**Background**

A rental firm hires out racing simulators to events, trade fairs and arcades. Its cockpits stand on four lift actuators of their own, which give heave, pitch and roll. It needs a low, covered motion base to go under a cockpit and add surge, sway and yaw. Units run all day, are moved weekly by crews in a hurry, and are used by people who have never seen one. The firm expects to take 100 a year.

**Goals**

- Carry 320 kg of cockpit and driver, centre of mass 400 mm above the deck.
- Surge and sway 90 mm each way at 250 mm/s, and yaw 10° each way.
- Give 785 N of thrust continuously on each driven axis, and twice that for short peaks.
- After the stop button is pressed, come to rest within 15 mm and be without drive torque within 0.5 s.

**Constraints**

- The lifts' round feet are 50 mm across. They stand 1,046 mm apart lengthwise and 660 to 740 mm apart across, usually 690 mm.
- Moving deck included, the base stays within a bay of 1.5 by 2.0 m.
- Drivers step up from either side: the step is at most 160 mm high and bears a 100 kg person. Nothing rises above 220 mm.
- Mass at most 150 kg, for a crew of four.
- Where the moving deck passes over the base's fixed part, no gap exceeds 8 mm.
- Supply is 48 V DC, 70 A, through one lead. The base also feeds the four lifts, which draw up to 8 A each, and has a data socket and a stop button socket.
- A 300 N pull on the supply lead does no harm.
- Use is indoors, at 5 to 35 °C.

The designer's answer:

**Three motions under a 160 mm step**

The height decides the layout. A six-legged platform is out: legs with 180 mm of stroke can't stand under a 160 mm step, and the cockpit's lifts already give the other three motions. The obvious stack is a sway slide, a surge slide and a turntable. I can get two slides under a step of 142 mm, but even a 20 mm slewing ring on a 10 mm plate would take that to 172 mm.

So I drop the turntable and use two cross slides, 1,000 mm apart. Together they sway; opposed they yaw by atan(180/1,000) = 10.2°. The price is that at full yaw no sway is left. The pivots also move apart, to √(1,000² + 180²) = 1,016 mm, so the front one floats lengthwise on two short rails with 24 mm of range.

Three frames nest. The floor frame fills 3 to 43 mm above the floor, the middle frame's members 76 to 116 mm, and the deck's ties 119 to 134 mm. The drives lie between the members of their frames, not on top of them. The deck is 1,080 by 1,400 mm, which surrounds the lift feet and leaves a tread on each side.

**One drive, three times**

Surge and both slips need the same 785 N, 250 mm/s and 180 mm, so I design one rod actuator. A belt on a 40 mm pulley would need 785 × 0.02 = 15.7 N m, hence a reducer of at least 13:1 on a 400 W motor. A ball screw of 5 mm lead needs none: 3,000 rpm gives 250 mm/s, and 785 N takes 785 × 0.005/(2π × 0.9) = 0.69 N m, 55% of the motor's 1.27 N m. A 10 mm lead would need 1.39 N m, too much for all-day running. The 1,570 N peak also takes 1.39 N m, for short times only.

Two angular contact bearings hold the screw at the motor end. The nut pushes an aluminium slider and a chromed 25 mm rod. An acetal ring in the tube's flatted bore stops the slider from turning. The rod must take no side load, so its eye slides 1 mm up or down on its post, and the post shifts 1 mm in wide holes before its screws are tightened. Multi-turn encoders spare the operator a homing run. The axes lie level, so there is no brake.

If an axis overruns without power, polyurethane buffers stop it from frame to frame, so that the payload's blow doesn't pass through the screw. In surge the payload, 45 kg of deck and some 80 kg of rotor and screw felt as mass hold ½ × 445 × 0.25² = 14 J. I estimate 9 mm of crush, with 11 mm free. A drive that still pushes at its peak would add up to 1,570 × 0.011 = 17 J, but 11 mm of crush takes only about 14 × (11/9)² = 21 J in all. So the buffer would bottom: before release it must grow, or a limit switch must cut the drive, and that case is to be tested. The buffers start 3 mm past the stroke.

**A tall load on low guides**

Two slips at their peak push with 3,140 N on about 555 kg, which is 5.7 m/s². The payload then pushes back with 1.8 kN, 0.49 m above the floor frame's running surface. Two central pivots can't hold that roll moment, so ball transfer units under the middle frame's corners, 690 mm apart, take it. The moment shifts 1.8 × 0.49/0.69 = 1.3 kN from one side to the other. That is less than the 1.57 kN of payload on each side, so nothing lifts while the deck is centred. A loaded ball then sees about 1.6 kN. With the deck fully forward and braking at its peak as well, one front ball sees about 2.1 kN, against a rating of 350 kg, and the rear ball on the other side is about to lift; there the pivots hold the frame down.

A 30 mm ball presses with about 2.6 GPa at 1.6 kN and 2.9 GPa at 2.1 kN, which would groove a soft plate. The balls therefore run on 2 mm wear plates of O1 tool steel, hardened to 60 HRC and ground. Two bearers stand on pads under each track.

Each carriage rides on three blocks on two 20 mm rails: three points seat without strain. Both rails lie on one bed, whose seats and shoulders are milled in one set-up. The deck hangs its four surge rails under two channel-shaped beams. Four ties join the beams, and the inner two, which take the surge drive's thrust and the end stops' blows, have dowels as well as bolts. Stringers between them carry the middle panels. They run 3 mm above the middle frame's members, which prop them under a heavy step. The inner ties' ends reach under the flanges of the side skirts and carry them, and the skirts carry the step's edge.

The lift feet stand in four cups that slide sideways in slotted plates and are then locked, since cockpits differ.

For the weekly move, six carry plates come in the box. Each is 6 mm 6061, 120 by 200 mm, with a rubber-edged hand hole above the deck. Two go on each side, as the crew's handles, and one on each end, beside the sockets at the rear. Hammer-head bolts with hand knobs hold them in the floor frame's outer slots. Each has a 5 mm foot, and a rubber strip as thick that bears on the deck's edge. They go on with the deck driven to its middle, and then hold it on all three axes: a deck that slides can trap a hand or make the crew drop the base. If the base is stood on a long side, some 75 kg of moving parts lean on two plates, 370 N on each, 105 mm above the bolts. That is 39 N m, or 54 MPa. The plates come off in use, because the deck passes over the frame's edge, so the model is drawn without them. A crew in a hurry may leave one on, so an interlock that keeps the drives off is still to be designed.

**Making a hundred a year**

Moulds and castings have no place at this volume. Most frame members are stock 40 mm slotted profile, sawn and drilled. Flat parts are laser cut, and the carriages are also faced, because guide blocks need a flat seat. Mounts are milled from 6061, posts and pins turned from 42CrMo4. Three sections are worth an extrusion of their own: the deck beam, the actuator tube and the light channel. Skirts and panels are 2 mm 5052, powder coated.

**Power across two moving joints**

The servo drives, contactor, safety relay, fuses and brake chopper lie on a tray in the floor frame. Cables reach the middle frame and the deck through two energy chains on their sides, laid out to bend at 60 mm or more, 7.5 times the thickest cable in them. The stop button has its own cable to the relay. On a stop the drives brake first; 0.3 s later the relay cuts torque and opens the contactor.

Assembly runs upwards: floor frame, tray, slip drives and carriages, then the middle frame and deck frame built on the bench and lowered on to the pivot pins. The deck frame is rigid without its panels, so I can lay the cables and push it to every extreme while it is open. The skirts and corner panels form a ring. The other five panels are hatches for service, with slack in their leads; the two side ones lie under the tread plates, which come off first.

**Against the brief**

- Payload: met by calculation for the balls and deck beams: a cup's peak of 1.5 kN, 113 mm beyond its guide block, gives 170 N m, or about 60 MPa at the inner tie's lap, against a yield point of 240 MPa. The middle frame's 10 mm end plates carry the deck 55 mm outside the balls and will flex; how far is to be tested. At 2 kN they also see about 100 MPa across the balls' holes, about 6061's fatigue strength, so they must be thickened there unless a fatigue sum clears them.
- Feet: met. The cups stand 1,046 mm apart lengthwise and adjust from about 642 to 760 mm apart across, and their bores are 52 mm.
- Travel, speed and thrust: met by calculation; yaw is 10.2°. The motors' heat in a closed base, all day at 35 °C, is to be tested.
- Bay: met. At full yaw and surge the deck sweeps about 1.32 by 1.72 m.
- Height: met, at 142 mm over the tread's screw heads and 193 mm over the cups.
- Mass: open until the base is weighed with the stronger edge below. I allowed 120 kg; the pieces add up to about 134 kg, and six carry plates of 0.5 kg make it 137 kg. The stronger edge and any thickening of the end plates may together add 13 kg, which is all that is left.
- Stopping: 14 J/1,570 N = 9 mm, plus 2.5 mm for each 10 ms of reaction. Torque is off after 0.3 s. The reaction time is to be tested; the 15 mm leave 24 ms for it.
- Supply: not shown yet. All at their peak, 3 × 11 + 4 × 8 + 2 = 67 A of the 70, but the 11 A is an estimate, and the drives' peak current is to be measured; above 12 A each, their peaks must be limited. The lifts', data and stop button sockets are in place.
- Pull on the lead: the housing's screws carry it easily: 300 × 20/14 = 430 N on two M4, which hold some 3 kN each. The plug's latch is to be tested.
- Step: met by calculation along the tread plates, missed beyond the inner ties. Carried by the beam alone, a tread plate with a foot at its edge would see about 200 MPa, which is its yield point. So the side skirt rests on the inner ties' ends, 528 mm apart, and carries the edge as a beam 79 mm deep: 981 × 0.528/4 = 130 N m, or 48 MPa. With the whole foot over one tie's end, the tie sees about 92 MPa where it laps over the beam. Midway between beam and skirt, which are 105 mm apart, the tread plate, which shares the load with the panel under it, sees about 53 MPa over a 250 mm width. From the inner ties to the corners, and along the front and rear, the edge is 2 mm panel only and is no step. Newcomers will tread there all the same, so before release the edge must get brackets there too, and the outer ties, too weak to bear those at the front and rear, must be strengthened. How is still to be worked out: the surge stops' blocks pass 3 mm under the outer ties, which therefore can't simply be made deeper.
- Gaps: met. The skirt passes 6 mm over the covers and 5 to 7 mm over the corner plates. The covers reach out to the frame's edge, because over a bare strip of frame the gap would be 12 mm, enough for a fingertip.

The buffers' crush and the wear plates' life under rental use also remain to be tested. The life of the ball screws and their thrust bearings, run all day, is still to be worked out. The model doesn't have the stronger edge yet: it still lacks the brackets toward the corners and along the front and rear, and still has the weak outer ties.

design.py (build123d, millimetres) builds the pieces and their assembly, and ends with product, the parts list, where each made piece names the folder of its shop programs. Its other words: bodies: what moves as one, the first standing still; joins: how the copies of a body hold; joints: a tree, each at 0 in the pose drawn; stops: copies that meet at the end of a range; loops: pins that close a linkage; couples: gears, screws, belts and cables; cables: drawn only; order: each copy with the way it comes from, and how far; show: about six seconds of the product at work; carries: the load of its use; yearly: how many are made in a year; spec: the ratings, loads, sizes and flows of such a product; drives: what moves each axis; tools: tool points with their payload; unit: two parts of one bought reducer or screw. Part 1 of 4:

FILE: design.py
"""Low motion base for a racing cockpit: surge, sway and yaw from three ball screw rod actuators."""
import math
from collections import defaultdict
from dataclasses import dataclass
from functools import cache

from build123d import *


UP, DOWN, RIGHT, LEFT, FRONT, REAR = (0, 0, 1), (0, 0, -1), (1, 0, 0), (-1, 0, 0), (0, 1, 0), (0, -1, 0)
BOTH = (-1, 1)
ON_BASE, HANGING = (Align.CENTER, Align.CENTER, Align.MIN), (Align.CENTER, Align.CENTER, Align.MAX)

# ---- Outline and travel
WIDTH, LENGTH, CORNER_R, DECK_TOP = 1080, 1400, 80, 136
ARC_X, ARC_Y = WIDTH / 2 - CORNER_R, LENGTH / 2 - CORNER_R
STROKE, LEAD = 180, 5
OVERRUN, CRUSH = 3, 11  # from the stroke's end to the buffer, and the buffer's own stroke
TO_BUFFER = STROKE / 2 + OVERRUN
FREE_RUN = TO_BUFFER + CRUSH  # so far from the middle an axis meets nothing but its buffer
PIVOT_Y = 500  # slip axes 1000 apart

# ---- Floor frame
PROFILE, SLOT, LIP, SLOT_DEPTH, PROFILE_CORE = 40, 8.2, 4.3, 12.25, 6.8  # 40 x 40 profile with slot 8
PAD, PAD_W, PAD_L = 3, 36, 200
FRAME_Z, FRAME_TOP = PAD + PROFILE / 2, PAD + PROFILE
SIDE_X, END_Y = (WIDTH - PROFILE) / 2, (LENGTH - PROFILE) / 2
CORNER_SEAT, CORNER_CBORE = 14, 18
PLATE_SIZE, PLATE_T = 343, 5
WEAR_T, WEAR_INSET = 2, 4
WEAR_TOP = FRAME_TOP + PLATE_T + WEAR_T
SLIP_Y, EAR_X = 322, 55  # slip actuators, each between two cross members
CROSS_YS = (SLIP_Y - EAR_X, SLIP_Y + EAR_X)
BAR_W, RIB_X, RIB_SCREW_Y = 20, 217, 590  # flat bars under the corner plates
RIB_FROM, RIB_TO = CROSS_YS[1] + PROFILE / 2, END_Y - PROFILE / 2
BEARER_L, BEARER_Y = 250, 30  # two profiles under each ball's track
BED_W, BED_H, BED_Y, BED_SCREW, BED_SHOULDER, BED_TROUGH, BED_FLOOR = 140, 20, 47, 59, 3, 48, 5
BED_L, BEARER_X = 2 * RIB_X - BAR_W, RIB_X + (BAR_W + BEARER_L) / 2
POWER_WAY, DATA_WAY, WAY_D = (400, 615), (445, 646), 18  # cable holes: x along the side, y along the end
PLATE_SLOT_SCREWS = (40, 220)  # from the corner block
WEAR_SCREWS = [(48, 48), (66, -250), (-250, 66), (-220, -220)]
BRACKET, BRACKET_T, BRACKET_HOLE = 40, 5, 24
COVER_T, SIDE_COVER_W, END_COVER_W = 6, 108, 124  # finger guards on the borders that the moving skirts uncover
SIDE_COVER_YS, SIDE_COVER_X, END_COVER_XS = (110, 330), 460, (85, 175)  # their screws

# ---- Socket housing in the rear profile
HOUSING_W, HOUSING_PROUD, HOUSING_CHEEK, HOUSING_RECESS, HOUSING_WALL = 84, 2, 5.5, 6, 6
HOUSING_FACE = -PROFILE / 2 - HOUSING_PROUD + HOUSING_RECESS
HOUSING_SCREWS = [(s * 38, y) for s in BOTH for y in (-2, 12)]
BRIDGE_L, BRIDGE_SCREW = 122, 52
INLET_X, INLET_BORE, INLET_FLANGE, INLET_SCREW = -11.5, 24, 38, 15
JACK_X, JACK_SCREW, JACK_WINDOW = 24, 14, (17, 19)  # panel RJ45 jack, screws 28 apart
REAR_PROFILE_L = ARC_X - HOUSING_W / 2


@dataclass(frozen=True)
class Guide:
    """Catalogue sizes of a profile rail and its ball block."""
    rail_w: float
    rail_h: float
    screw: int
    seat: float
    height: float
    block_w: float
    block_l: float
    holes: tuple
    pitch: float = 60


# ---- Guides, carriages and middle frame
GUIDE_20 = Guide(20, 17.5, 5, 9, 30, 44, 77.5, (36, 32))  # HGR20 rail, HGH20CA block
GUIDE_15 = Guide(15, 12.5, 4, 7.2, 24, 34, 56.8, (26, 26))  # EGR15U rail, EGH15CA block
CROSS_RAIL_L, SURGE_RAIL_L, FLOAT_RAIL_L = 400, 300, 100
CROSS_BLOCK_X, SURGE_RAIL_X, FLOAT_RAIL_X, FLOAT_RAIL_Y = 45, 400, 56, -5
FLOAT_RANGE = (-2, 22)
THICK = 10  # carriages and end plates
CARRIAGE_Z = PAD + BED_H + GUIDE_20.height
CARRIAGE_W, CARRIAGE_L, CARRIAGE_NOSE, ARM_W, CARRIAGE_CBORE = 170, 138, 48, 48, (10, 5.4)
END_PLATE_Z = 66
MIDDLE_Z = END_PLATE_Z + THICK
END_PLATE_W, END_PLATE_L, END_PLATE_REACH, EYE_GAP, EYE_NOTCH = 860, 110, 120, 60, 42
MEMBER_XS, MEMBER_SCREWS, MEMBER_END = (EAR_X, 250), (75, 105), 60
BALL_D, BALL_BODY, BALL_FLANGE, BALL_FLANGE_T, BALL_HEIGHT, BALL_BOLT = 30, 45, 72, 4, 14, 30  # flanged 30 mm ball transfer unit
SHIM_T = END_PLATE_Z - WEAR_TOP - BALL_HEIGHT
PIVOT_BORE, PIVOT_OD, PIVOT_B = 20, 47, 14  # bearing 6204
PIN_D, PIN_FLANGE_D, PIN_FLANGE_T, PIN_BOLT_R = 25, 48, 6, 19
PIVOT_SIZE, PIVOT_H, PIVOT_SHOULDER_D, PIVOT_BOLT = 64, 18, 41, 24
PIVOT_TOP = MIDDLE_Z + GUIDE_15.height
PIN_SHOULDER = PIVOT_TOP - PIVOT_B - CARRIAGE_Z
PIVOT_WASHER_D, PIVOT_WASHER_T = 28, 3
FLOAT_PLATE_W = 150
LEAD_IN = 0.5

# ---- End stops
# 320 kg, deck and rotor hold 14 J at 250 mm/s; a buffer takes that in about 9 mm, at 3.6 to 5 kN, from frame to frame and not through the actuator.
BUFFER_D, BUFFER_L, BUFFER_STUD = 30, 30, 10
STOP_SIZE, STOP_AXIS, STOP_SCREW = 40, 26, 10
SLIP_STOP_X = BED_L / 2 - TO_BUFFER - BUFFER_L - STOP_SIZE / 2  # under the carriages; the buffers strike the ribs
SURGE_STOP_X, SURGE_STOP_Y = 185, 314  # under the inner ties; the buffers strike a second block on each end plate
ANVIL_Y = SURGE_STOP_Y + STOP_SIZE + BUFFER_L + TO_BUFFER

# ---- Rod actuator: z runs from the motor's flange toward the eye
FLANGE, MOTOR_L, MOTOR_PILOT, MOTOR_SHAFT, MOTOR_SHAFT_L, MOTOR_FLANGE_T = 60, 100, 50, 14, 30, 7  # 60 mm servo flange
MOTOR_BOLT = 24.75  # four holes on a circle of 70
OUTLET_X, OUTLET_Y, OUTLET_ZS = 42, 14, (-50, -88)
MOUNT_L, MOUNT_BORE, MOUNT_FLOOR, MOUNT_NECK, MOUNT_SPIGOT, PILOT_DEPTH = 60, 34, 56, 23, 4, 3.5
MOUNT_SCREW = (23.5, 9)
COUPLING_D, COUPLING_Z, HUB_L, JAW_L, CLAMP_X = 30, 19, 11, 13, 10
THRUST_BORE, THRUST_OD, THRUST_B = 12, 28, 8  # angular contact bearing 7001
BLOCK_L, CAP_L, SPIGOT = 24, 22, 3
THRUST_SHIM = 0.5  # picked at assembly so that the motor mount nips the outer rings
THRUST_Z = MOUNT_L + MOUNT_SPIGOT + THRUST_SHIM
COLLAR_T, LOCKNUT_T, THIN_NUT_T, TIE_PROUD = 2, 8, 6, 7
EAR_FROM, EAR_T, EAR_END = 9, 9, 67
TUBE_SIZE, TUBE_BORE, TUBE_FLATS, BORE_CORNER, TIE, GREASE_PORT = 58, 50, 42, 4, 24, 95
TUBE_WALL = (TUBE_SIZE - TUBE_BORE) / 2
BREATHER_L, BREATHER_FLATS, BREATHER_HEAD = 3, 9, 3  # its head seats on the tube, and its thread ends inside the wall, clear of the guide ring
SCREW_D, SCREW_JOURNAL = 16, 10
NUT_D, NUT_FLANGE_D, NUT_FLATS, NUT_FLANGE_T, NUT_BODY_L, NUT_BOLT_R = 28, 48, 40, 10, 32, 19  # SFU1605 ball nut
NUT_HEAD, SLIDER_L, RING_L, END_ROOM = 5, 46, 15, 1
NUT_SEAT_L = NUT_BODY_L + END_ROOM  # the nut bears on its flange only
SPIGOT_PLAY, RING_PLAY, SLIDER_PLAY, RING_SEAT = 0.1, 0.15, 2, 4  # each so much smaller than the tube's bore
TUBE_Z = MOUNT_L + BLOCK_L
TUBE_L = 2 * (SPIGOT + END_ROOM + FREE_RUN) + NUT_HEAD + NUT_FLANGE_T + SLIDER_L
CAP_Z = TUBE_Z + TUBE_L
NUT_Z = TUBE_Z + SPIGOT + END_ROOM + FREE_RUN + NUT_HEAD
SCREW_END = NUT_Z + NUT_FLANGE_T + NUT_BODY_L + FREE_RUN + END_ROOM
ROD_D, ROD_BORE, ROD_THREAD, PLUG_THREAD, FINE = 25, 18, 22, 20, 1.5
ROD_NECK, RUN_OUT, RUN_OUT_D, PLUG_L, PLUG_HEAD = 13, 2.5, 22.5, 12, 5
ROD_FLATS, FLATS_L, FLATS_FROM, PLUG_FLATS = 22, 12, ROD_NECK + 3, 21  # for spanners; the rod's stay behind the wiper
ROD_Z = NUT_Z + NUT_FLANGE_T + SLIDER_L - ROD_NECK
ROD_L, ROD_THREAD_L = CAP_Z + CAP_L + FREE_RUN - ROD_Z, ROD_NECK - RUN_OUT
ROD_GROUND = ROD_D - 0.07  # f7 once it is chromed
TIP_D, TIP_BORE, TIP_L = 17.5, 5.1, 12  # the bush is centred by its screw, and turns clear of the rod's bore
BUSH_D, BUSH_L, WIPER_D, WIPER_L = 28, 15, 33, 5
EYE_D, EYE_W, EYE_STUD, EYE_OUT = 32, 16, 54, 29  # rod end SA12T/K
PLUG_FACE = ROD_Z + ROD_L + PLUG_HEAD
EYE_Z = PLUG_FACE + EYE_OUT
SLIP_X, SLIP_Z = -328, FRAME_TOP - EAR_FROM
SURGE_Y, SURGE_Z = 188, MIDDLE_Z + EAR_FROM
EYE_POST_D, EYE_POST_FLANGE, EYE_POST_T, EYE_POST_BOLT_R, EYE_PIN, WASHER_T = 24, 48, 8, 17, 11.98, 1.6
# An eye finds its own height on its pin, and its post shifts 1 mm each way in wide holes; the post's screws are tightened last, with the rod drawn in.
EYE_FLOAT, POST_HOLE, POST_CBORE = 1, 8, (14, 5)

# ---- Deck
SKIN, SEAM = 2, 0.4
UNDER_SKIN = DECK_TOP - SKIN
BEAM_X, BEAM_W, BEAM_L, BEAM_T, BEAM_LEG, BEAM_H = 385, 100, 1300, 15, 8, 35
DECK_Z = UNDER_SKIN - BEAM_T
RISER_H = DECK_Z - GUIDE_20.height - MIDDLE_Z
TIE_L, TIE_TOE, INNER_TIE_Y, OUTER_TIE_Y = 1036, 17, 274, 596  # the inner ties' toes reach under the side skirts' flanges
INNER_TIE, OUTER_TIE = (100, 40, 8), (30, 0, 5)  # a tie's width, how far its middle lies outboard of the cap screws, and its lap's thickness
LAP_PLAY, LAP_FILLET = 1, 2
INNER_BOLT_YS, OUTER_BOLT_X, DOWEL_D, DOWEL_L = (296, 338), 9, 6, 14  # the ties' own fasteners, under the panels
STRINGER_W, STRINGER_L, STRINGER_LAP, STRINGER_SEAT = 25, 570, 8, 26  # one over each middle member, which props it under a heavy step
LEAD_WAY_YS, LEAD_WAY_D, CHANNEL_SCREW_Y = (198, 214), 10, 330
INNER_PAIR, OUTER_PAIR, LONE_SCREW_X = 28, 24, 245
STRIP_X, STRIP_W, STRIP_L, CHANNEL_W, CHANNEL_T, DIFFUSER_W, TROUGH_W, TROUGH_D = 130, 24, 1174, 48, 6, 10, 8.4, 5
STRIP_SCREW, STRIP_SCREW_YS = 17.5, (0, 209, 253, 418, 578)
BAND_X, BAND_Y = STRIP_X + STRIP_W / 2, 231
EDGE_SCREW, END_SCREW_XS, SIDE_SCREW_YS = 9, (121, 162, 299, 435), (254, 420, 590)
SKIRT_Z, SKIRT_T, SKIRT_FLANGE, BEND_R, SKIRT_SHORT = 55, 2, 20, 2, 4
SKIRT_H = UNDER_SKIN - SKIRT_Z
SKIRT_TAB, SKIRT_TAB_H, SKIRT_SCREW, SKIRT_SCREW_ZS = 19, 74, 12, (17, 67)
LAMP_X, LAMP_Z, LAMP_D, LENS_T, LAMP_HOLE, LENS_SPIGOT, LAMP_BOLT_R, LAMP_BACK = 407, 96, 70, 3, 56, 7, 22, 11
TREAD_IN, TREAD_OUT, TREAD_Y, TREAD_CLIP_X, TREAD_CLIP_Y, TREAD_T, TREAD_R = 338, 535, 232, 432, 170, 3, 15
TREAD_SCREW_YS = (-165, 0, 165)
TREAD_CELL, BAR_L, BAR_TOP, BAR_RISE, BAR_PITCH, BAR_SHORTEST = 55, 42, 3.8, 1, 10.5, 14  # five-bar pattern, embossed
CUP_X, CUP_Y, CUP_D, CUP_H, CUP_BORE, CUP_WALL_DEPTH, CUP_DEPTH, CUP_FLOOR_D, CUP_DISH_R = 345, 523, 60, 36, 52, 13, 19, 20, 51
CUP_GROOVES, CUP_INNER_GROOVE, GROOVE_W, GROOVE_D = (4, 10), 31, 1.5, 0.8
BASE_D, BASE_H, TONGUE_L, TONGUE_H = 58, 9, 52, 5.5
CUP_PLATE_X, CUP_PLATE_L, CUP_PLATE_W, CUP_PLATE_T, CUP_SLOT_L, CUP_SLOT_W = 357, 140, 66, 12, 126, 12
CUP_RECESS_XS, CUP_RECESS_W, CUP_RECESS_D, SHOE_L, SHOE_T = (-65, 39), 19, 5.4, 30, 5  # the recess ends the cup's travel while a set screw still meets its tongue
CUP_SCREW_XS, CUP_SCREW_Y, CUP_SCREW_SINK, CUP_SET_X, CUP_SET_Z = (385, 415), 24, 5.5, 14, 8.6
PORT_X, PORT_YS, PORT_PITCH, PORT_FLANGE, PORT_BORE, PORT_SCREW = 185, (-142, 189), 30, 29, 20, 11
LED_X, LED_Y, LED_HOLE, PORT_POST = 5.5, 33, 5.5, (26, -22)
BACKING_T, POST_L, PORT_BOARD_W, PORT_BOARD_YS, PORT_PLUG_Y = 5, 10, 61, (-27, 38), -18
PORT_PLUG_W, PORT_PLUG_WIRE = 12.5, 18
STOP_AT, STOP_PANEL_SCREW, SOCKET_DEPTH = (-85, 247), (-58, 250), SKIN + BACKING_T + POST_L
STOP_PLUG_D, STOP_PLUG_L, STOP_PLUG_WIRE = 15, 20, 14

# ---- Electrics
TRAY_XS, TRAY_Z, TRAY_T, TRAY_H, TRAY_SCREW_X = (-455, 385), 6, 2, 30, 290
TRAY_TONGUE_X, TRAY_TONGUE_W = -490, 400  # carries the sway chain's bend
TRAY_FEET = [(x, y) for y in (-90, 100) for x in (-440, -240, 130)]
TRAY_W, TRAY_TOP = 2 * CROSS_YS[0] - PROFILE, TRAY_Z + TRAY_T
BOARD_L, BOARD_W, BOARD_T, BOARD_HOLE, STANDOFF = 120, 80, 1.6, (55, 35), 10
PLUG_XS, PLUG_OUT, PLUG_Z = (-37, -13, 13, 37), 12, 5
SUPPLY_PLUG = (PLUG_XS[2], -BOARD_W / 2)
DRIVE, CONTACTOR, FUSE_BLOCK, CHOPPER, SPLITTER, RELAY = (118, 76, 34), (70, 60, 36), (60, 100, 30), (100, 56, 28), (36, 76, 30), (114, 99, 23)
FOOT, FOOT_T, PORT_STUB, DRIVE_PORT, WIRE_Z = 14, 3, 8, 18, 18
DRIVES_AT = [(-200, -165, 0), (200, 165, 180), (-100, -5, 0)]
CONTACTOR_AT, FUSE_BLOCK_AT, CHOPPER_AT, RELAY_AT, CONTROLLER_AT = (250, -170, 0), (90, -165, 0), (-345, -100, 0), (300, -45, 0), (150, 5, 90)
CLAMP_H, CLAMP_WAY, DRIVE_CLAMP_X, DRIVE_CLAMP_H = 17, 9, 305, 26
CHAIN_INSIDE, CHAIN_W, CHAIN_H, CHAIN_LIFT, CHAIN_RUN = (15, 25), 19, 32, 2, 73  # energy chains on their sides; the run from a bracket's middle to the bend
CHAIN_END_L, CHAIN_SCREW, CHAIN_FOOT = 40, 13, 20.5
SWAY_CHAIN_YS, SURGE_CHAIN_Y, SURGE_CHAIN_R = (12, 192), 25, 60  # both bend at 60 or more, 7.5 times their thickest cable
PAN_YS, PAN_SCREW_YS, PAN_W, PAN_FLANGE, PAN_TOP = (-171, 80), (-140, 50), 147, 39, 50
CHANNEL_CLAMP_YS, CLIP_H, CLIP_WAY, CLIP_X, LAMP_PLUG_X, LAMP_PLUG_L = (120, -60), 9, 5, 70, 100, 24
CARRIER_X, CARRIER_W, CARRIER_SCREW = -150, 130, 55
SPLITTER_AT, CARRIER_CLAMPS, DECK_BOARD_Y = (-177, 398), [(-118, 380), (-100, 410)], 535

PITCH = {3: 0.5, 4: 0.7, 5: 0.8, 6: 1, 8: 1.25, 10: 1.5, 12: 1.75}
CLEAR = {3: 3.4, 4: 4.5, 5: 5.5, 6: 6.6, 8: 9}
SINK = 2.24  # head of an ISO 10642 screw over its thread
CLINCH_HOLE, STANDOFF_HOLE = {4: 5.4, 5: 6.4}, 4.2


# ======================================================================== Holes and patterns
@dataclass(frozen=True)
class Holes:
    """Like holes: their mouths, diameter (a thread's major one), depth, and the way into the metal."""
    at: list
    d: float
    depth: float
    along: tuple = DOWN
    tapped: bool = False
    blind: bool = False
    reamed: bool = False
    sink: float = 0
    cbore: tuple = ()

    @property
    def core(self):
        return round(self.d - PITCH[self.d] + 0.001, 1) if self.tapped else self.d

    @property
    def drilled(self):
        return self.depth + (3 * PITCH[self.d] if self.tapped and self.blind else 0)


def tapped(at, size, depth, along=DOWN, **more):
    return Holes(at, size, depth, along, tapped=True, **more)


def clear(at, size, depth, along=DOWN, **more):
    return Holes(at, CLEAR[size], depth, along, **more)


def sunk(at, size, depth, along=DOWN):
    return Holes(at, CLEAR[size], depth, along, sink=SINK * size)


def drill(piece, *sets):
    """Cuts the holes into the part that is being built; the part keeps its undrilled shape and its hole list for the shop."""
    plain = piece.part
    for h in sets:
        with Locations(*[Plane(p, z_dir=-Vector(h.along)) for p in h.at]):
            Cylinder(h.d / 2, h.depth, align=HANGING, mode=Mode.SUBTRACT)
            if h.drilled > h.depth:
                Cylinder(h.core / 2, h.drilled, align=HANGING, mode=Mode.SUBTRACT)
            if h.sink:
                Cone(h.d / 2, h.sink / 2, (h.sink - h.d) / 2, align=HANGING, mode=Mode.SUBTRACT)
            if h.cbore:
                Cylinder(h.cbore[0] / 2, h.cbore[1], align=HANGING, mode=Mode.SUBTRACT)
    part = piece.part
    part.plain, part.holes = plain, sets
    return part


def four(x, y, about=(0, 0)):
    return [(about[0] + i * x, about[1] + j * y) for j in BOTH for i in BOTH]


def ring(r, angles):
    return [(r * math.cos(math.radians(a)), r * math.sin(math.radians(a))) for a in angles]


def level(points, z):
    return [(x, y, z) for x, y in points]


def mirrored(values):
    return sorted({s * v for v in values for s in BOTH})


def rail_holes(guide, length):
    count = int((length - 20) // guide.pitch) + 1
    return [(k - (count - 1) / 2) * guide.pitch for k in range(count)]


def outline(corners):
    """A face through corners (x, y) or (x, y, radius)."""
    with BuildSketch() as face:
        Polygon(*[c[:2] for c in corners], align=None)
        for c in corners:
            if len(c) > 2:
                fillet(face.vertices().sort_by_distance((c[0], c[1], 0))[0], c[2])
    shape = face.sketch.face()
    return shape if shape.normal_at().Z > 0 else -shape


def turned(corners):
    """The half section of a round piece from its corners (radius, z)."""
    return Plane.XZ * outline(corners)


NUT_BOLTS = ring(NUT_BOLT_R, (45, 135, 225, 315))
PIN_BOLTS = ring(PIN_BOLT_R, (45, 135, 225, 315))
EYE_POST_BOLTS = ring(EYE_POST_BOLT_R, (45, 135, 225, 315))
LAMP_BOLTS = ring(LAMP_BOLT_R, (90, 210, 330))
BALLS, BALL_BOLTS = [(s * CUP_X, 0) for s in BOTH], [(0, s * BALL_BOLT) for s in BOTH]
BALL_UNIT_SCREWS = [(x, y) for x, _ in BALLS for _, y in BALL_BOLTS]
CROSS_BLOCKS = [(-CROSS_BLOCK_X, BED_Y), (CROSS_BLOCK_X, BED_Y), (0, -BED_Y)]  # a three-point seat; the single block is outboard
CROSS_BLOCK_SCREWS = [p for c in CROSS_BLOCKS for p in four(GUIDE_20.holes[0] / 2, GUIDE_20.holes[1] / 2, c)]
RISER_SCREWS = four(GUIDE_20.holes[1] / 2, GUIDE_20.holes[0] / 2)
FLOAT_SCREWS = [p for s in BOTH for p in four(GUIDE_15.holes[1] / 2, GUIDE_15.holes[0] / 2, (s * FLOAT_RAIL_X, 0))]
FLOAT_RAIL_SCREWS = [(s * FLOAT_RAIL_X, FLOAT_RAIL_Y + y) for s in BOTH for y in rail_holes(GUIDE_15, FLOAT_RAIL_L)]
MEMBER_BOLTS = [(x, y) for x in mirrored(MEMBER_XS) for y in MEMBER_SCREWS]
SLIP_EYE = (SLIP_X + EYE_Z, PIVOT_Y - SLIP_Y)
SURGE_EYE_Y = SURGE_Y - EYE_Z
PLATE_TO_SLOTS = [p for k in PLATE_SLOT_SCREWS for p in ((SIDE_X - ARC_X, -k), (-k, END_Y - ARC_Y))]
PLATE_TO_INNER = [(RIB_X - ARC_X, RIB_SCREW_Y - ARC_Y), (RIB_SCREW_Y - ARC_Y, RIB_X - ARC_X), (RIB_X - ARC_X, CROSS_YS[1] - ARC_Y)]
SIDE_COVER_SCREWS = [(SIDE_X, y) for y in mirrored(SIDE_COVER_YS)] + [(SIDE_COVER_X, s * CROSS_YS[0]) for s in BOTH]
END_COVER_SCREWS = [(x, END_Y) for x in mirrored(END_COVER_XS)]
SLIP_STOP_SCREWS = [(x, 0) for x in mirrored((SLIP_STOP_X - STOP_SCREW, SLIP_STOP_X + STOP_SCREW))]
SURGE_STOP_SCREWS = [(SURGE_STOP_X, SURGE_STOP_Y - INNER_TIE_Y + s * STOP_SCREW) for s in BOTH]
ANVIL_SCREWS = [(-SURGE_STOP_X, PIVOT_Y - ANVIL_Y + s * STOP_SCREW) for s in BOTH]
END_SCREWS = [(x, s * (LENGTH / 2 - EDGE_SCREW)) for s in BOTH for x in mirrored(END_SCREW_XS)]
SIDE_SCREWS = [(s * (WIDTH / 2 - EDGE_SCREW), y) for s in BOTH for y in mirrored(SIDE_SCREW_YS)]
STRIP_SCREWS = [(x, y) for x in mirrored((STRIP_X - STRIP_SCREW, STRIP_X + STRIP_SCREW)) for y in mirrored(STRIP_SCREW_YS)]
PANEL_SCREWS = END_SCREWS + SIDE_SCREWS + STRIP_SCREWS + four(LONE_SCREW_X, OUTER_TIE_Y)
INNER_LAP_SCREWS, OUTER_LAP_SCREWS = ([p for s in BOTH for p in four(BEAM_X + s * pair, y)] for pair, y in ((INNER_PAIR, INNER_TIE_Y), (OUTER_PAIR, OUTER_TIE_Y)))
LAP_SCREWS = INNER_LAP_SCREWS + OUTER_LAP_SCREWS
INNER_BOLTS = [p for s in BOTH for y in INNER_BOLT_YS for p in four(BEAM_X + s * INNER_PAIR, y)]
OUTER_BOLTS = [p for s in BOTH for p in four(BEAM_X + s * OUTER_BOLT_X, OUTER_TIE_Y)]
DOWELS = four(BEAM_X, sum(INNER_BOLT_YS) / 2)
STRINGER_SCREWS = [p for x in MEMBER_XS for p in four(x, INNER_TIE_Y)]
CHANNEL_SCREWS = [p for s in BOTH for p in four(STRIP_X + s * STRIP_SCREW, CHANNEL_SCREW_Y)]
CHAIN_SCREWS = [(s * CHAIN_SCREW, CHAIN_FOOT) for s in BOTH]
SURGE_HANGER_X = STRIP_SCREW - STRIP_X
SURGE_CHAIN_XS = (SURGE_HANGER_X + CHAIN_FOOT - 2 * SURGE_CHAIN_R, SURGE_HANGER_X + CHAIN_FOOT)
SWAY_CHAIN_AT, SURGE_CHAIN_AT = (-MEMBER_XS[1], SWAY_CHAIN_YS[0], 0), (SURGE_CHAIN_XS[0], SURGE_CHAIN_Y, -90)  # the fixed brackets
TREAD_SCREWS = [(x, y) for x in mirrored((BEAM_X - INNER_PAIR, BEAM_X + INNER_PAIR)) for y in TREAD_SCREW_YS]
CUP_SCREWS = [p for x in CUP_SCREW_XS for s in BOTH for p in four(x, CUP_Y + s * CUP_SCREW_Y)]
PORT_SOCKETS = [(s * PORT_PITCH / 2, 0) for s in BOTH]
PORT_SCREWS = [p for c in PORT_SOCKETS for p in four(PORT_SCREW, PORT_SCREW, c)]
PORT_LEDS = [(x + s * LED_X, LED_Y) for x, _ in PORT_SOCKETS for s in BOTH]
PORT_POSTS = [(s * PORT_POST[0], PORT_POST[1]) for s in BOTH]
CARRIER_SCREWS = [(CARRIER_X + s * CARRIER_SCREW, y) for s in BOTH for y in (INNER_TIE_Y, OUTER_TIE_Y)]


def shifted(points, x, y, angle=0):
    c, s = math.cos(math.radians(angle)), math.sin(math.radians(angle))
    return [(round(x + c * u - s * v, 3), round(y + s * u + c * v, 3)) for u, v in points]


def unit_feet(size):
    return [(s * (size[0] + FOOT) / 2, 0) for s in BOTH]


# ======================================================================== Floor frame
def profile_section():
    half, mouth = PROFILE / 2, SLOT / 2
    side = [(mouth, half + 1), (mouth, half - LIP), (7, half - LIP), (7, half - 2), (10.5, half - 2), (10.5, 12.25), (6, half - SLOT_DEPTH)]
    slot = outline(side + [(-x, y) for x, y in reversed(side)])
    void = outline([(12.3, 12.3), (18, 12.3), (18, 18, 2), (12.3, 18)])
    with BuildSketch() as section:
        RectangleRounded(PROFILE, PROFILE, 4)
        Circle(PROFILE_CORE / 2, mode=Mode.SUBTRACT)
        with PolarLocations(0, 4):
            add([slot, void], mode=Mode.SUBTRACT)
    return section.sketch


def slotted_profile(length, *holes):
    with BuildPart() as piece:
        extrude(Plane.YZ * profile_section(), length / 2, both=True)
        return drill(piece, *holes)


def end_thread(length, side):
    return tapped([(side * length / 2, 0, 0)], 8, 20, (-side, 0, 0), blind=True)


def make_side_profile():
    return slotted_profile(2 * ARC_Y, *[end_thread(2 * ARC_Y, s) for s in BOTH])


def make_front_profile():
    return slotted_profile(2 * ARC_X, *[end_thread(2 * ARC_X, s) for s in BOTH])


def make_rear_profile():
    return slotted_profile(REAR_PROFILE_L, end_thread(REAR_PROFILE_L, 1))


def make_cross_member():
    across = [Holes([(s * x, -PROFILE / 2, 0) for s in BOTH], d, PROFILE, FRONT) for x, d in ((RIB_X, CLEAR[8]), (POWER_WAY[0], WAY_D), (DATA_WAY[0], WAY_D))]
    return slotted_profile(WIDTH - 2 * PROFILE, *across)


def make_corner_block():
    axis, cbore = CORNER_R - PROFILE / 2, (CORNER_CBORE, CORNER_R - CORNER_SEAT)
    with BuildPart() as piece:
        with BuildSketch():
            Circle(CORNER_R)
            Circle(CORNER_R - PROFILE, mode=Mode.SUBTRACT)
            Rectangle(CORNER_R, CORNER_R, align=Align.MIN, mode=Mode.INTERSECT)
        extrude(amount=PROFILE)
        return drill(piece, clear([(CORNER_R, axis, PROFILE / 2)], 8, CORNER_R, LEFT, cbore=cbore), clear([(axis, CORNER_R, PROFILE / 2)], 8, CORNER_R, REAR, cbore=cbore))


def corner_square(inset):
    far, near = CORNER_R - inset, CORNER_R - PLATE_SIZE + inset
    return outline([(near, near, 10), (far, near, 4), (far, far, CORNER_R - inset), (near, far, 4)])


def make_corner_plate():
    with BuildPart() as piece:
        extrude(corner_square(0), PLATE_T)
        return drill(piece, sunk(level(PLATE_TO_SLOTS + PLATE_TO_INNER, PLATE_T), 6, PLATE_T), tapped(level(WEAR_SCREWS, PLATE_T), 3, PLATE_T))


def make_wear_plate():
    with BuildPart() as piece:
        extrude(corner_square(WEAR_INSET), WEAR_T)
        return drill(piece, clear(level(WEAR_SCREWS, WEAR_T), 3, WEAR_T))


COVER_X, COVER_Y = (WIDTH - LAP_PLAY) / 2 - PLATE_SIZE, (LENGTH - LAP_PLAY) / 2 - PLATE_SIZE


def floor_cover(corners, screws):
    """Lies on the floor frame between two corner plates, and leaves 6 mm under the skirt."""
    with BuildPart() as piece:
        extrude(outline(corners), COVER_T)
        return drill(piece, sunk(level(screws, COVER_T), 6, COVER_T))


def make_side_cover():
    x = WIDTH / 2
    return floor_cover([(x, -COVER_Y, 3), (x, COVER_Y, 3), (x - SIDE_COVER_W, COVER_Y, 3), (x - SIDE_COVER_W, -COVER_Y, 3)], SIDE_COVER_SCREWS)


def end_cover(*notch):
    y = LENGTH / 2
    side = [(COVER_X, y - END_COVER_W, 3), (COVER_X, y, 3), *notch]
    return floor_cover(side + [(-c[0], *c[1:]) for c in reversed(side)], END_COVER_SCREWS)


def make_front_cover():
    return end_cover()


def make_rear_cover():
    x = (BRIDGE_L + LAP_PLAY) / 2
    return end_cover((x, LENGTH / 2, 3), (x, END_Y - (PROFILE + LAP_PLAY) / 2, 3))


PAD_OUT = CORNER_R - (PROFILE - PAD_W) / 2
PAD_IN, PAD_END = PAD_OUT - PAD_W, PAD_OUT - PAD_L
CORNER_PAD_PLAN = [(PAD_OUT, PAD_END), (PAD_OUT, PAD_OUT, PAD_OUT), (PAD_END, PAD_OUT), (PAD_END, PAD_IN), (PAD_IN, PAD_IN, PAD_IN), (PAD_IN, PAD_END)]
FLOOR_PAD_PLAN = [(i * PAD_L / 2, j * PAD_W / 2, 4) for i, j in ((1, -1), (1, 1), (-1, 1), (-1, -1))]


def make_corner_pad():
    with BuildPart() as piece:
        extrude(outline(CORNER_PAD_PLAN), PAD)
    return piece.part


def make_floor_pad():
    with BuildPart() as piece:
        extrude(outline(FLOOR_PAD_PLAN), PAD)
    return piece.part


def make_rib():
    """Lies along y; y = 0 is the slip axis, and +y points to the end profile."""
    start, end, side = RIB_FROM - PIVOT_Y, RIB_TO - PIVOT_Y, BAR_W / 2
    with BuildPart() as piece:
        with Locations((0, (start + end) / 2, 0)):
            Box(BAR_W, end - start, PROFILE, align=ON_BASE)
        return drill(piece,
                     tapped([(0, start, PROFILE / 2)], 8, 16, FRONT, blind=True),
                     tapped([(0, RIB_SCREW_Y - PIVOT_Y, PROFILE)], 6, 13, blind=True),
                     clear([(side, s * BED_SCREW, BED_H / 2) for s in BOTH], 8, BAR_W, LEFT),
                     *[sunk([(i * side, s * BEARER_Y, PROFILE / 2) for s in BOTH], 8, BAR_W, (-i, 0, 0)) for i in BOTH],
                     Holes([(side, y - PIVOT_Y, PROFILE / 2) for _, y in (POWER_WAY, DATA_WAY)], WAY_D, BAR_W, LEFT))


def make_bearer():
    """Two of them carry the corner plate under a ball's track; -x points to the rib."""
    ways = Holes([(x - BEARER_X, -PROFILE / 2, 0) for x, _ in (POWER_WAY, DATA_WAY)], WAY_D, PROFILE, FRONT)
    return slotted_profile(BEARER_L, end_thread(BEARER_L, -1), ways)


CROSS_RAIL_SCREWS = [(x, s * BED_Y) for s in BOTH for x in rail_holes(GUIDE_20, CROSS_RAIL_L)]


def make_rail_bed():
    """Both rails of a slip axis lie on seats and against shoulders that are milled in one set-up; the buffers run in the trough."""
    shoulder, top = BED_Y - GUIDE_20.rail_w / 2, BED_H + BED_SHOULDER
    side = [(BED_W / 2, 0), (BED_W / 2, BED_H), (shoulder, BED_H), (shoulder, top), (BED_TROUGH / 2, top), (BED_TROUGH / 2, BED_FLOOR)]
    with BuildPart() as piece:
        extrude(Plane.YZ * outline(side + [(-y, z) for y, z in reversed(side)]), BED_L / 2, both=True)
        return drill(piece,
                     tapped(level(CROSS_RAIL_SCREWS, BED_H), 5, 13, blind=True),
                     *[tapped([(s * BED_L / 2, j * BED_SCREW, BED_H / 2) for j in BOTH], 8, 17, (-s, 0, 0), blind=True) for s in BOTH])


def make_socket_housing():
    middle, back = PROFILE / 2, HOUSING_FACE + HOUSING_WALL
    with BuildPart() as piece:
        with BuildSketch():
            with Locations((0, -HOUSING_PROUD / 2)):
                Rectangle(HOUSING_W, PROFILE + HOUSING_PROUD)
            with Locations((0, HOUSING_FACE - middle)):
                Rectangle(HOUSING_W - 2 * HOUSING_CHEEK, PROFILE, mode=Mode.SUBTRACT)
            with Locations((0, back + middle)):
                Rectangle(HOUSING_W - 16, PROFILE, mode=Mode.SUBTRACT)
        extrude(amount=PROFILE)
        with BuildSketch(Plane.XZ), Locations((JACK_X, middle)):
            RectangleRounded(*JACK_WINDOW, 2.5)
        extrude(amount=-HOUSING_FACE, both=True, mode=Mode.SUBTRACT)
        screws = four(INLET_SCREW, INLET_SCREW, (INLET_X, middle)) + [(JACK_X, middle + s * JACK_SCREW) for s in BOTH]
        return drill(piece,
                     Holes([(INLET_X, HOUSING_FACE, middle)], INLET_BORE, HOUSING_WALL, FRONT),
                     tapped([(x, HOUSING_FACE, z) for x, z in screws], 3, HOUSING_WALL, FRONT),
                     tapped(level(HOUSING_SCREWS, PROFILE), 4, 9, blind=True))


def make_housing_bridge():
    with BuildPart() as piece:
        with BuildSketch():
            RectangleRounded(BRIDGE_L, PROFILE, 3)
        extrude(amount=PLATE_T)
        return drill(piece, sunk(level(HOUSING_SCREWS, PLATE_T), 4, PLATE_T), sunk([(s * BRIDGE_SCREW, 0, PLATE_T) for s in BOTH], 6, PLATE_T))


TRAY_UNITS = [(DRIVE, at) for at in DRIVES_AT] + [(CONTACTOR, CONTACTOR_AT), (FUSE_BLOCK, FUSE_BLOCK_AT), (CHOPPER, CHOPPER_AT), (RELAY, RELAY_AT)]
TRAY_UNIT_SCREWS = [p for size, at in TRAY_UNITS for p in shifted(unit_feet(size), *at)]
TRAY_STANDOFFS = shifted(four(*BOARD_HOLE), *CONTROLLER_AT)
TRAY_CHAIN_SCREWS = shifted(CHAIN_SCREWS, *SWAY_CHAIN_AT)
DRIVE_CLAMPS = [(math.copysign(DRIVE_CLAMP_X, x), y) for x, y, _ in DRIVES_AT[:2]]


def make_tray():
    half, inner = TRAY_W / 2, TRAY_W / 2 - TRAY_T
    section = outline([(-half, TRAY_H), (-half, 0, BEND_R + TRAY_T), (half, 0, BEND_R + TRAY_T), (half, TRAY_H),
                       (inner, TRAY_H), (inner, TRAY_T, BEND_R), (-inner, TRAY_T, BEND_R), (-inner, TRAY_H)])
    with BuildPart() as piece:
        extrude(Plane.YZ.offset(TRAY_XS[0]) * section, TRAY_XS[1] - TRAY_XS[0], dir=RIGHT)
        with Locations((TRAY_TONGUE_X, 0)):
            Box(TRAY_XS[0] - TRAY_TONGUE_X, TRAY_TONGUE_W, TRAY_T, align=(Align.MIN, Align.CENTER, Align.MIN))
        return drill(piece,
                     Holes(level(TRAY_UNIT_SCREWS, TRAY_T), CLINCH_HOLE[4], TRAY_T, reamed=True),
                     Holes(level(TRAY_CHAIN_SCREWS + DRIVE_CLAMPS, TRAY_T), CLINCH_HOLE[5], TRAY_T, reamed=True),
                     Holes(level(TRAY_STANDOFFS, TRAY_T), STANDOFF_HOLE, TRAY_T, reamed=True),
                     *[clear([(i * TRAY_SCREW_X, s * half, FRAME_Z - TRAY_Z) for i in BOTH], 6, TRAY_T, (0, -s, 0)) for s in BOTH])


# ======================================================================== Rod actuator
def bore_section(play=0):
    """The tube's bore; its two flats keep the slider from turning."""
    with BuildSketch() as section:
        Circle((TUBE_BORE - play) / 2)
        Rectangle(TUBE_FLATS - play, TUBE_BORE + 1, mode=Mode.INTERSECT)
        fillet([v for edge in section.edges().filter_by(GeomType.LINE) for v in edge.vertices()], BORE_CORNER)
    return section.sketch


def eared_square(sides):
    half, top = FLANGE / 2, EAR_FROM + EAR_T
    plain = [(half, -half, 4), (half, half, 4)]
    eared = [(half, -half, 4), (half, EAR_FROM, 6.5), (EAR_END, EAR_FROM), (EAR_END, top), (half, top, 6.5), (half, half, 4)]
    right, left = (eared if s in sides else plain for s in (1, -1))
    return outline(right + [(-c[0], *c[1:]) for c in reversed(left)])


def make_motor_mount():
    with BuildPart() as piece:
        with BuildSketch():
            RectangleRounded(FLANGE, FLANGE, 4)
        extrude(amount=MOUNT_L)
        Cylinder((THRUST_OD - 0.04) / 2, MOUNT_L + MOUNT_SPIGOT, align=ON_BASE)
        Cylinder((MOTOR_PILOT + 0.02) / 2, PILOT_DEPTH, align=ON_BASE, mode=Mode.SUBTRACT)
        Cylinder(MOUNT_BORE / 2, MOUNT_FLOOR, align=ON_BASE, mode=Mode.SUBTRACT)
        with BuildSketch(Plane.ZX), Locations((COUPLING_Z + HUB_L + JAW_L / 2, CLAMP_X)):
            SlotCenterToCenter(HUB_L + JAW_L, 9)  # the key reaches both clamp screws of the coupling, from either side
        extrude(amount=FLANGE, both=True, mode=Mode.SUBTRACT)
        return drill(piece,
                     Holes([(0, 0, 0)], MOUNT_NECK, MOUNT_L + MOUNT_SPIGOT, UP),
                     tapped(level(four(MOTOR_BOLT, MOTOR_BOLT), 0), 5, 12, UP, blind=True),
                     tapped(level(four(*MOUNT_SCREW), MOUNT_L), 4, 10, blind=True))


def make_bearing_block():
    with BuildPart() as piece:
        extrude(eared_square((1,)), BLOCK_L)
        extrude(bore_section(SPIGOT_PLAY), BLOCK_L + SPIGOT)
        return drill(piece,
                     Holes([(0, 0, 0)], THRUST_OD, MOUNT_SPIGOT + THRUST_SHIM + 2 * THRUST_B, UP, blind=True, reamed=True, sink=THRUST_OD + 2 * LEAD_IN),
                     Holes([(0, 0, 0)], MOUNT_NECK, BLOCK_L + SPIGOT, UP),
                     clear(level(four(*MOUNT_SCREW), BLOCK_L + SPIGOT), 4, BLOCK_L + SPIGOT, cbore=(8, SPIGOT + 7)),
                     tapped(level(four(TIE, TIE), BLOCK_L), 5, 14, blind=True),
                     sunk([(EAR_X, EAR_FROM + EAR_T, BLOCK_L / 2)], 8, EAR_T, REAR))


def make_front_cap():
    with BuildPart() as piece:
        extrude(eared_square(BOTH), CAP_L)
        extrude(bore_section(SPIGOT_PLAY), -SPIGOT)
        return drill(piece,
                     Holes([(0, 0, CAP_L)], WIPER_D, WIPER_L, blind=True, reamed=True, sink=WIPER_D + 2 * LEAD_IN),
                     Holes([(0, 0, CAP_L)], BUSH_D, WIPER_L + BUSH_L, blind=True, reamed=True),
                     Holes([(0, 0, CAP_L)], ROD_D + 1, CAP_L + SPIGOT),
                     clear(level(four(TIE, TIE), CAP_L), 5, CAP_L),
                     sunk([(s * EAR_X, EAR_FROM + EAR_T, CAP_L / 2) for s in BOTH], 8, EAR_T, REAR))


def tube_section(stock=0):
    with BuildSketch() as section:
        RectangleRounded(TUBE_SIZE, TUBE_SIZE, 5)
        add(bore_section(stock), mode=Mode.SUBTRACT)
        with Locations(*four(TIE, TIE)):
            Circle(CLEAR[5] / 2, mode=Mode.SUBTRACT)
        with GridLocations(TUBE_SIZE, 0, 2, 1):
            RectangleRounded(7, 28, 3, mode=Mode.SUBTRACT)
    return section.sketch


def make_actuator_tube():
    """The bore is broached to size and the ends are milled square. With the axis centred, the plugged port opens over the bare screw for greasing."""
    with BuildPart() as piece:
        extrude(tube_section(), TUBE_L)
        return drill(piece, tapped([(0, TUBE_SIZE / 2, GREASE_PORT)], 6, TUBE_WALL + 1, REAR))


def make_slider():
    """It runs clear of the tube; the guide ring sits on its step, behind the ball nut's flange."""
    with BuildPart() as piece:
        extrude(bore_section(RING_SEAT), RING_L)
        extrude(Plane.XY.offset(RING_L) * bore_section(SLIDER_PLAY), SLIDER_L - RING_L, dir=UP)
        Cylinder((NUT_D + 0.05) / 2, NUT_SEAT_L, align=ON_BASE, mode=Mode.SUBTRACT)
        Cylinder(ROD_THREAD / 2, SLIDER_L, align=ON_BASE, mode=Mode.SUBTRACT)
        with Locations((0, 0, SLIDER_L)):
            Cylinder(RUN_OUT_D / 2, RUN_OUT, align=HANGING, mode=Mode.SUBTRACT)  # the rod's shoulder seats round it
        return drill(piece, tapped(level(NUT_BOLTS, 0), 5, 12, UP, blind=True))


def make_guide_ring():
    with BuildPart() as piece:
        with BuildSketch():
            add(bore_section(RING_PLAY))
            add(bore_section(RING_SEAT - 0.05), mode=Mode.SUBTRACT)
        extrude(amount=RING_L)
    return piece.part


PLUG_CORE_L = PLUG_L + 7
ROD_SECTION = [(ROD_BORE / 2, 0), (ROD_THREAD / 2 - 1, 0), (ROD_THREAD / 2, 1), (ROD_THREAD / 2, ROD_NECK), (ROD_GROUND / 2, ROD_NECK), (ROD_GROUND / 2, ROD_L),
               (PLUG_THREAD / 2, ROD_L), (PLUG_THREAD / 2, ROD_L - PLUG_L - 3), ((PLUG_THREAD - FINE) / 2, ROD_L - PLUG_L - 3),
               ((PLUG_THREAD - FINE) / 2, ROD_L - PLUG_CORE_L), (ROD_BORE / 2, ROD_L - PLUG_CORE_L)]
PLUG_RELIEF, PLUG_ROOT = 3, 17.6
PLUG_SECTION = [(6, -PLUG_L), (PLUG_THREAD / 2 - 1, -PLUG_L), (PLUG_THREAD / 2, 1 - PLUG_L), (PLUG_THREAD / 2, -PLUG_RELIEF), (PLUG_ROOT / 2, -PLUG_RELIEF), (PLUG_ROOT / 2, 0),
                (ROD_D / 2 - 0.1, 0), (ROD_D / 2 - 0.1, PLUG_HEAD - 1), (ROD_D / 2 - 1.1, PLUG_HEAD), (6, PLUG_HEAD)]


def make_rod():
    with BuildPart() as piece:
        revolve(turned(ROD_SECTION), Axis.Z)
        with Locations((0, 0, FLATS_FROM)), GridLocations(0, ROD_FLATS + ROD_D, 1, 2):
            Box(ROD_D, ROD_D, FLATS_L, align=ON_BASE, mode=Mode.SUBTRACT)
    return piece.part


def make_rod_plug():
    with BuildPart() as piece:
        revolve(turned(PLUG_SECTION), Axis.Z)
        with GridLocations(0, PLUG_FLATS + ROD_D, 1, 2):
            Box(ROD_D, ROD_D, PLUG_HEAD, align=ON_BASE, mode=Mode.SUBTRACT)
    return piece.part


def sleeve(outside, bore, length):
    with BuildPart() as piece:
        with BuildSketch():
            Circle(outside / 2)
            Circle(bore / 2, mode=Mode.SUBTRACT)
        extrude(amount=length)
    return piece.part


def make_tip_bush():
    return sleeve(TIP_D, TIP_BORE, TIP_L)


def make_bearing_collar():
    return sleeve(17, THRUST_BORE + 0.2, COLLAR_T)


SLIP_POST_L, SURGE_POST_L = (drop + EYE_W / 2 + EYE_FLOAT for drop in (CARRIAGE_Z - SLIP_Z, DECK_Z - SURGE_Z))
EYE_PIN_L = EYE_W + 2 * EYE_FLOAT


def eye_post(length):
    """Hangs from its flange's seat at z = 0 and carries a rod's eye."""
    seat = length - EYE_PIN_L
    with BuildPart() as piece:
        revolve(turned([(0, 0), (EYE_POST_FLANGE / 2, 0), (EYE_POST_FLANGE / 2, EYE_POST_T), (EYE_POST_D / 2, EYE_POST_T), (EYE_POST_D / 2, seat), (EYE_PIN / 2, seat),
                        (EYE_PIN / 2, length - LEAD_IN), (EYE_PIN / 2 - LEAD_IN, length), (0, length)]), Axis.Z)
        return drill(piece, tapped([(0, 0, length)], 6, 12, blind=True), tapped(level(EYE_POST_BOLTS, 0), 6, EYE_POST_T, UP))


def make_slip_post():
    return eye_post(SLIP_POST_L)


def make_surge_post():
    return eye_post(SURGE_POST_L)


def post_holes(x, y, z, depth):
    return Holes(level(shifted(EYE_POST_BOLTS, x, y), z), POST_HOLE, depth, cbore=POST_CBORE)


# ======================================================================== Carriages, pivots and middle frame
def make_stop_block():
    """Stands on z = 0, with its buffer on the +x face."""
    with BuildPart() as piece:
        Box(STOP_SIZE, STOP_SIZE, STOP_SIZE, align=ON_BASE)
        return drill(piece,
                     tapped([(s * STOP_SCREW, 0, 0) for s in BOTH], 8, 13, UP, blind=True),
                     tapped([(STOP_SIZE / 2, 0, STOP_AXIS)], 8, BUFFER_STUD + 2, LEFT, blind=True))


def make_carriage():
    """Faced on both sides. The pivot is at the origin; the arm reaches inboard to the rod's eye, and the narrow nose clears the skirt in full yaw and surge."""
    x, y, nose, (eye_x, eye_y), arm = CARRIAGE_W / 2, CARRIAGE_L / 2, CARRIAGE_NOSE / 2, SLIP_EYE, ARM_W / 2
    with BuildPart() as piece:
        extrude(outline([(-x, -nose, 5), (-nose, -y, 10), (nose, -y, 10), (eye_x + arm, y, 30), (eye_x + arm, eye_y + arm, 8), (eye_x - arm, eye_y + arm, 8),
                         (eye_x - arm, y + 30, 20), (x, y, 20), (-x, y, 15)]), THICK)
        return drill(piece,
                     Holes([(0, 0, THICK)], PIN_D, THICK, reamed=True),
                     tapped(level(PIN_BOLTS, THICK), 5, THICK),
                     sunk(level(SLIP_STOP_SCREWS, THICK), 8, THICK),
                     clear(level(CROSS_BLOCK_SCREWS, THICK), 5, THICK, cbore=CARRIAGE_CBORE),
                     post_holes(eye_x, eye_y, THICK, THICK))


# The 6204's inner ring only rocks, so it slides on to its seat by hand and the washer clamps it.
PIN_BODY, PIN_SEAT, PIN_TOP, PIN_NOSE = PIN_D - 0.02, PIVOT_BORE - 0.01, PIN_SHOULDER + PIVOT_B - 0.3, 2.5
PIN_SECTION = [(0, -PIN_FLANGE_T), (PIN_FLANGE_D / 2, -PIN_FLANGE_T), (PIN_FLANGE_D / 2, 0), (PIN_BODY / 2, 0), (PIN_BODY / 2, PIN_SHOULDER - LEAD_IN), (PIN_BODY / 2 - LEAD_IN, PIN_SHOULDER),
               (PIN_SEAT / 2, PIN_SHOULDER), (PIN_SEAT / 2, PIN_TOP - PIN_NOSE), (PIN_SEAT / 2 - 1, PIN_TOP), (0, PIN_TOP)]


def make_pivot_pin():
    with BuildPart() as piece:
        revolve(turned(PIN_SECTION), Axis.Z)
        return drill(piece, tapped([(0, 0, PIN_TOP)], 8, 15, blind=True), clear(level(PIN_BOLTS, -PIN_FLANGE_T), 5, PIN_FLANGE_T, UP))


def make_pivot_washer():
    return sleeve(PIVOT_WASHER_D, CLEAR[8], PIVOT_WASHER_T)

def make_pivot_housing():
    with BuildPart() as piece:
        with BuildSketch():
            RectangleRounded(PIVOT_SIZE, PIVOT_SIZE, 6)
        extrude(amount=PIVOT_H)
        return drill(piece,
                     Holes([(0, 0, PIVOT_H)], PIVOT_OD, PIVOT_B, blind=True, reamed=True, sink=PIVOT_OD + 2 * LEAD_IN),
                     Holes([(0, 0, PIVOT_H)], PIVOT_SHOULDER_D, PIVOT_H),
                     tapped(level(four(PIVOT_BOLT, PIVOT_BOLT), PIVOT_H), 6, PIVOT_H))


def make_pivot_spacer():
    with BuildPart() as piece:
        with BuildSketch():
            RectangleRounded(PIVOT_SIZE + 4, PIVOT_SIZE + 4, 6)
            Circle(PIVOT_SHOULDER_D / 2, mode=Mode.SUBTRACT)
        extrude(amount=THICK)
        return drill(piece, clear(level(four(PIVOT_BOLT, PIVOT_BOLT), THICK), 6, THICK))


def make_float_plate():
    with BuildPart() as piece:
        with BuildSketch():
            RectangleRounded(FLOAT_PLATE_W, PIVOT_SIZE + 8, 6)
            Circle(PIVOT_SHOULDER_D / 2, mode=Mode.SUBTRACT)
        extrude(amount=THICK)
        return drill(piece, sunk(level(four(PIVOT_BOLT, PIVOT_BOLT), THICK), 6, THICK), sunk(level(FLOAT_SCREWS, THICK), 4, THICK))


def end_plate(travel, *holes):
    """The pivot is at the origin and +y points inboard; the pin's slot lets it move through travel."""
    x, y, wide = END_PLATE_W / 2, END_PLATE_L / 2, MEMBER_XS[1] + PROFILE / 2
    side = [(x, -y, 10), (x, y, 10), (wide + 40, y, 20), (wide, END_PLATE_REACH, 10), (EYE_GAP / 2, END_PLATE_REACH, 5), (EYE_GAP / 2, EYE_NOTCH, 10)]
    with BuildPart() as piece:
        extrude(outline(side + [(-c[0], *c[1:]) for c in reversed(side)]), THICK)
        with BuildSketch(), Locations((0, -sum(travel) / 2)):
            SlotOverall(PIN_D + travel[1] - travel[0], PIN_D + 2, rotation=90)
        extrude(amount=THICK, mode=Mode.SUBTRACT)
        return drill(piece,
                     Holes(level(BALLS, 0), BALL_BODY + 0.4, THICK, UP),
                     tapped(level(BALL_UNIT_SCREWS, 0), 4, THICK, UP),
                     sunk(level(MEMBER_BOLTS + ANVIL_SCREWS, 0), 8, THICK, UP),
                     clear([p for s in BOTH for p in level(shifted(RISER_SCREWS, s * SURGE_RAIL_X, 0), 0)], 5, THICK, UP),
                     *holes)


def make_rear_end_plate():
    return end_plate((-2, 2), sunk(level(four(PIVOT_BOLT, PIVOT_BOLT), 0), 6, THICK, UP))


def make_front_end_plate():
    return end_plate(FLOAT_RANGE, tapped(level(FLOAT_RAIL_SCREWS, 0), 4, THICK, UP))


def make_middle_member():
    return slotted_profile(2 * (PIVOT_Y - MEMBER_END))


def make_ball_shim():
    with BuildPart() as piece:
        Cylinder(BALL_FLANGE / 2, SHIM_T, align=ON_BASE)
        return drill(piece, Holes([(0, 0, SHIM_T)], BALL_BODY + 0.4, SHIM_T), clear(level(BALL_BOLTS, SHIM_T), 4, SHIM_T))


PAN_X, PAN_DEPTH = -sum(MEMBER_XS) / 2, MIDDLE_Z - PAN_TOP
PAN_SCREWS = [(-x - PAN_X, y) for x in MEMBER_XS for y in PAN_SCREW_YS]
PAN_CHAIN_SCREWS = shifted(shifted(CHAIN_SCREWS, *SURGE_CHAIN_AT), -PAN_X, 0)


def make_loop_pan():
    """The surge chain runs in this trough, which hangs between two middle members; z = 0 is its floor's top."""
    t, wall, edge = TRAY_T, PAN_W / 2, PAN_W / 2 + PAN_FLANGE
    side = [(wall, 0, BEND_R), (wall, PAN_DEPTH, BEND_R + t), (edge, PAN_DEPTH), (edge, PAN_DEPTH - t), (wall + t, PAN_DEPTH - t, BEND_R), (wall + t, -t, BEND_R + t)]
    with BuildPart() as piece:
        extrude(Plane.XZ.offset(-PAN_YS[0]) * outline(side + [(-c[0], *c[1:]) for c in reversed(side)]), PAN_YS[1] - PAN_YS[0], dir=FRONT)
        return drill(piece, clear(level(PAN_SCREWS, PAN_DEPTH), 5, t), Holes(level(PAN_CHAIN_SCREWS, 0), CLINCH_HOLE[5], t, reamed=True))


SWAY_HANGER_L = MIDDLE_Z - TRAY_TOP - CHAIN_LIFT - CHAIN_H
SURGE_HANGER_L = UNDER_SKIN - CHANNEL_T - PAN_TOP - CHAIN_LIFT - CHAIN_H


def hanger(length, fixing):
    """Carries a chain's moving bracket under z = 0."""
    with BuildPart() as piece:
        Box(CHAIN_END_L, BAR_W, length, align=ON_BASE)
        return drill(piece, tapped([(s * CHAIN_SCREW, 0, 0) for s in BOTH], 5, 15, UP, blind=True), fixing)


def make_sway_hanger():
    return hanger(SWAY_HANGER_L, sunk([(0, 0, 0)], 6, SWAY_HANGER_L, UP))


def make_surge_hanger():
    return hanger(SURGE_HANGER_L, tapped([(s * CHAIN_SCREW, 0, SURGE_HANGER_L) for s in BOTH], 4, 8, blind=True))


def make_riser():
    with BuildPart() as piece:
        with BuildSketch():
            RectangleRounded(GUIDE_20.block_w, 52, 4)
        extrude(amount=RISER_H)
        return drill(piece, clear(level(RISER_SCREWS, RISER_H), 5, RISER_H))


# ======================================================================== Deck frame
def beam_section():
    x, leg = BEAM_W / 2, BEAM_W / 2 - BEAM_LEG
    side = [(x, 0), (x, -BEAM_H, 1), (leg, -BEAM_H, 1), (leg, -BEAM_T, 3)]
    return outline(side + [(-c[0], *c[1:]) for c in reversed(side)])


def make_deck_beam():
    """An extruded channel along y, top face at z = 0, +x outboard."""
    def mine(points, z):
        return [(x - BEAM_X, y, z) for x, y in points if x > 0]

    rails = [(SURGE_RAIL_X, s * PIVOT_Y + y) for s in BOTH for y in rail_holes(GUIDE_20, SURGE_RAIL_L)]
    with BuildPart() as piece:
        extrude(Plane.XZ * beam_section(), BEAM_L / 2, both=True)
        for y, (width, offset, lap) in ((INNER_TIE_Y, INNER_TIE), (OUTER_TIE_Y, OUTER_TIE)):
            with GridLocations(0, 2 * (y + offset), 1, 2):
                Box(BEAM_W, width + LAP_PLAY, lap, align=HANGING, mode=Mode.SUBTRACT)
        inner, outer = INNER_TIE[2], OUTER_TIE[2]
        return drill(piece,
                     clear(mine(INNER_BOLTS + INNER_LAP_SCREWS, -inner), 6, BEAM_T - inner),
                     Holes(mine(DOWELS, -inner), DOWEL_D, BEAM_T - inner, reamed=True),
                     tapped(mine(OUTER_BOLTS, -outer), 5, BEAM_T - outer),
                     tapped(mine(OUTER_LAP_SCREWS, -outer), 6, BEAM_T - outer),
                     tapped(mine(TREAD_SCREWS + CUP_SCREWS + rails, 0), 5, BEAM_T))
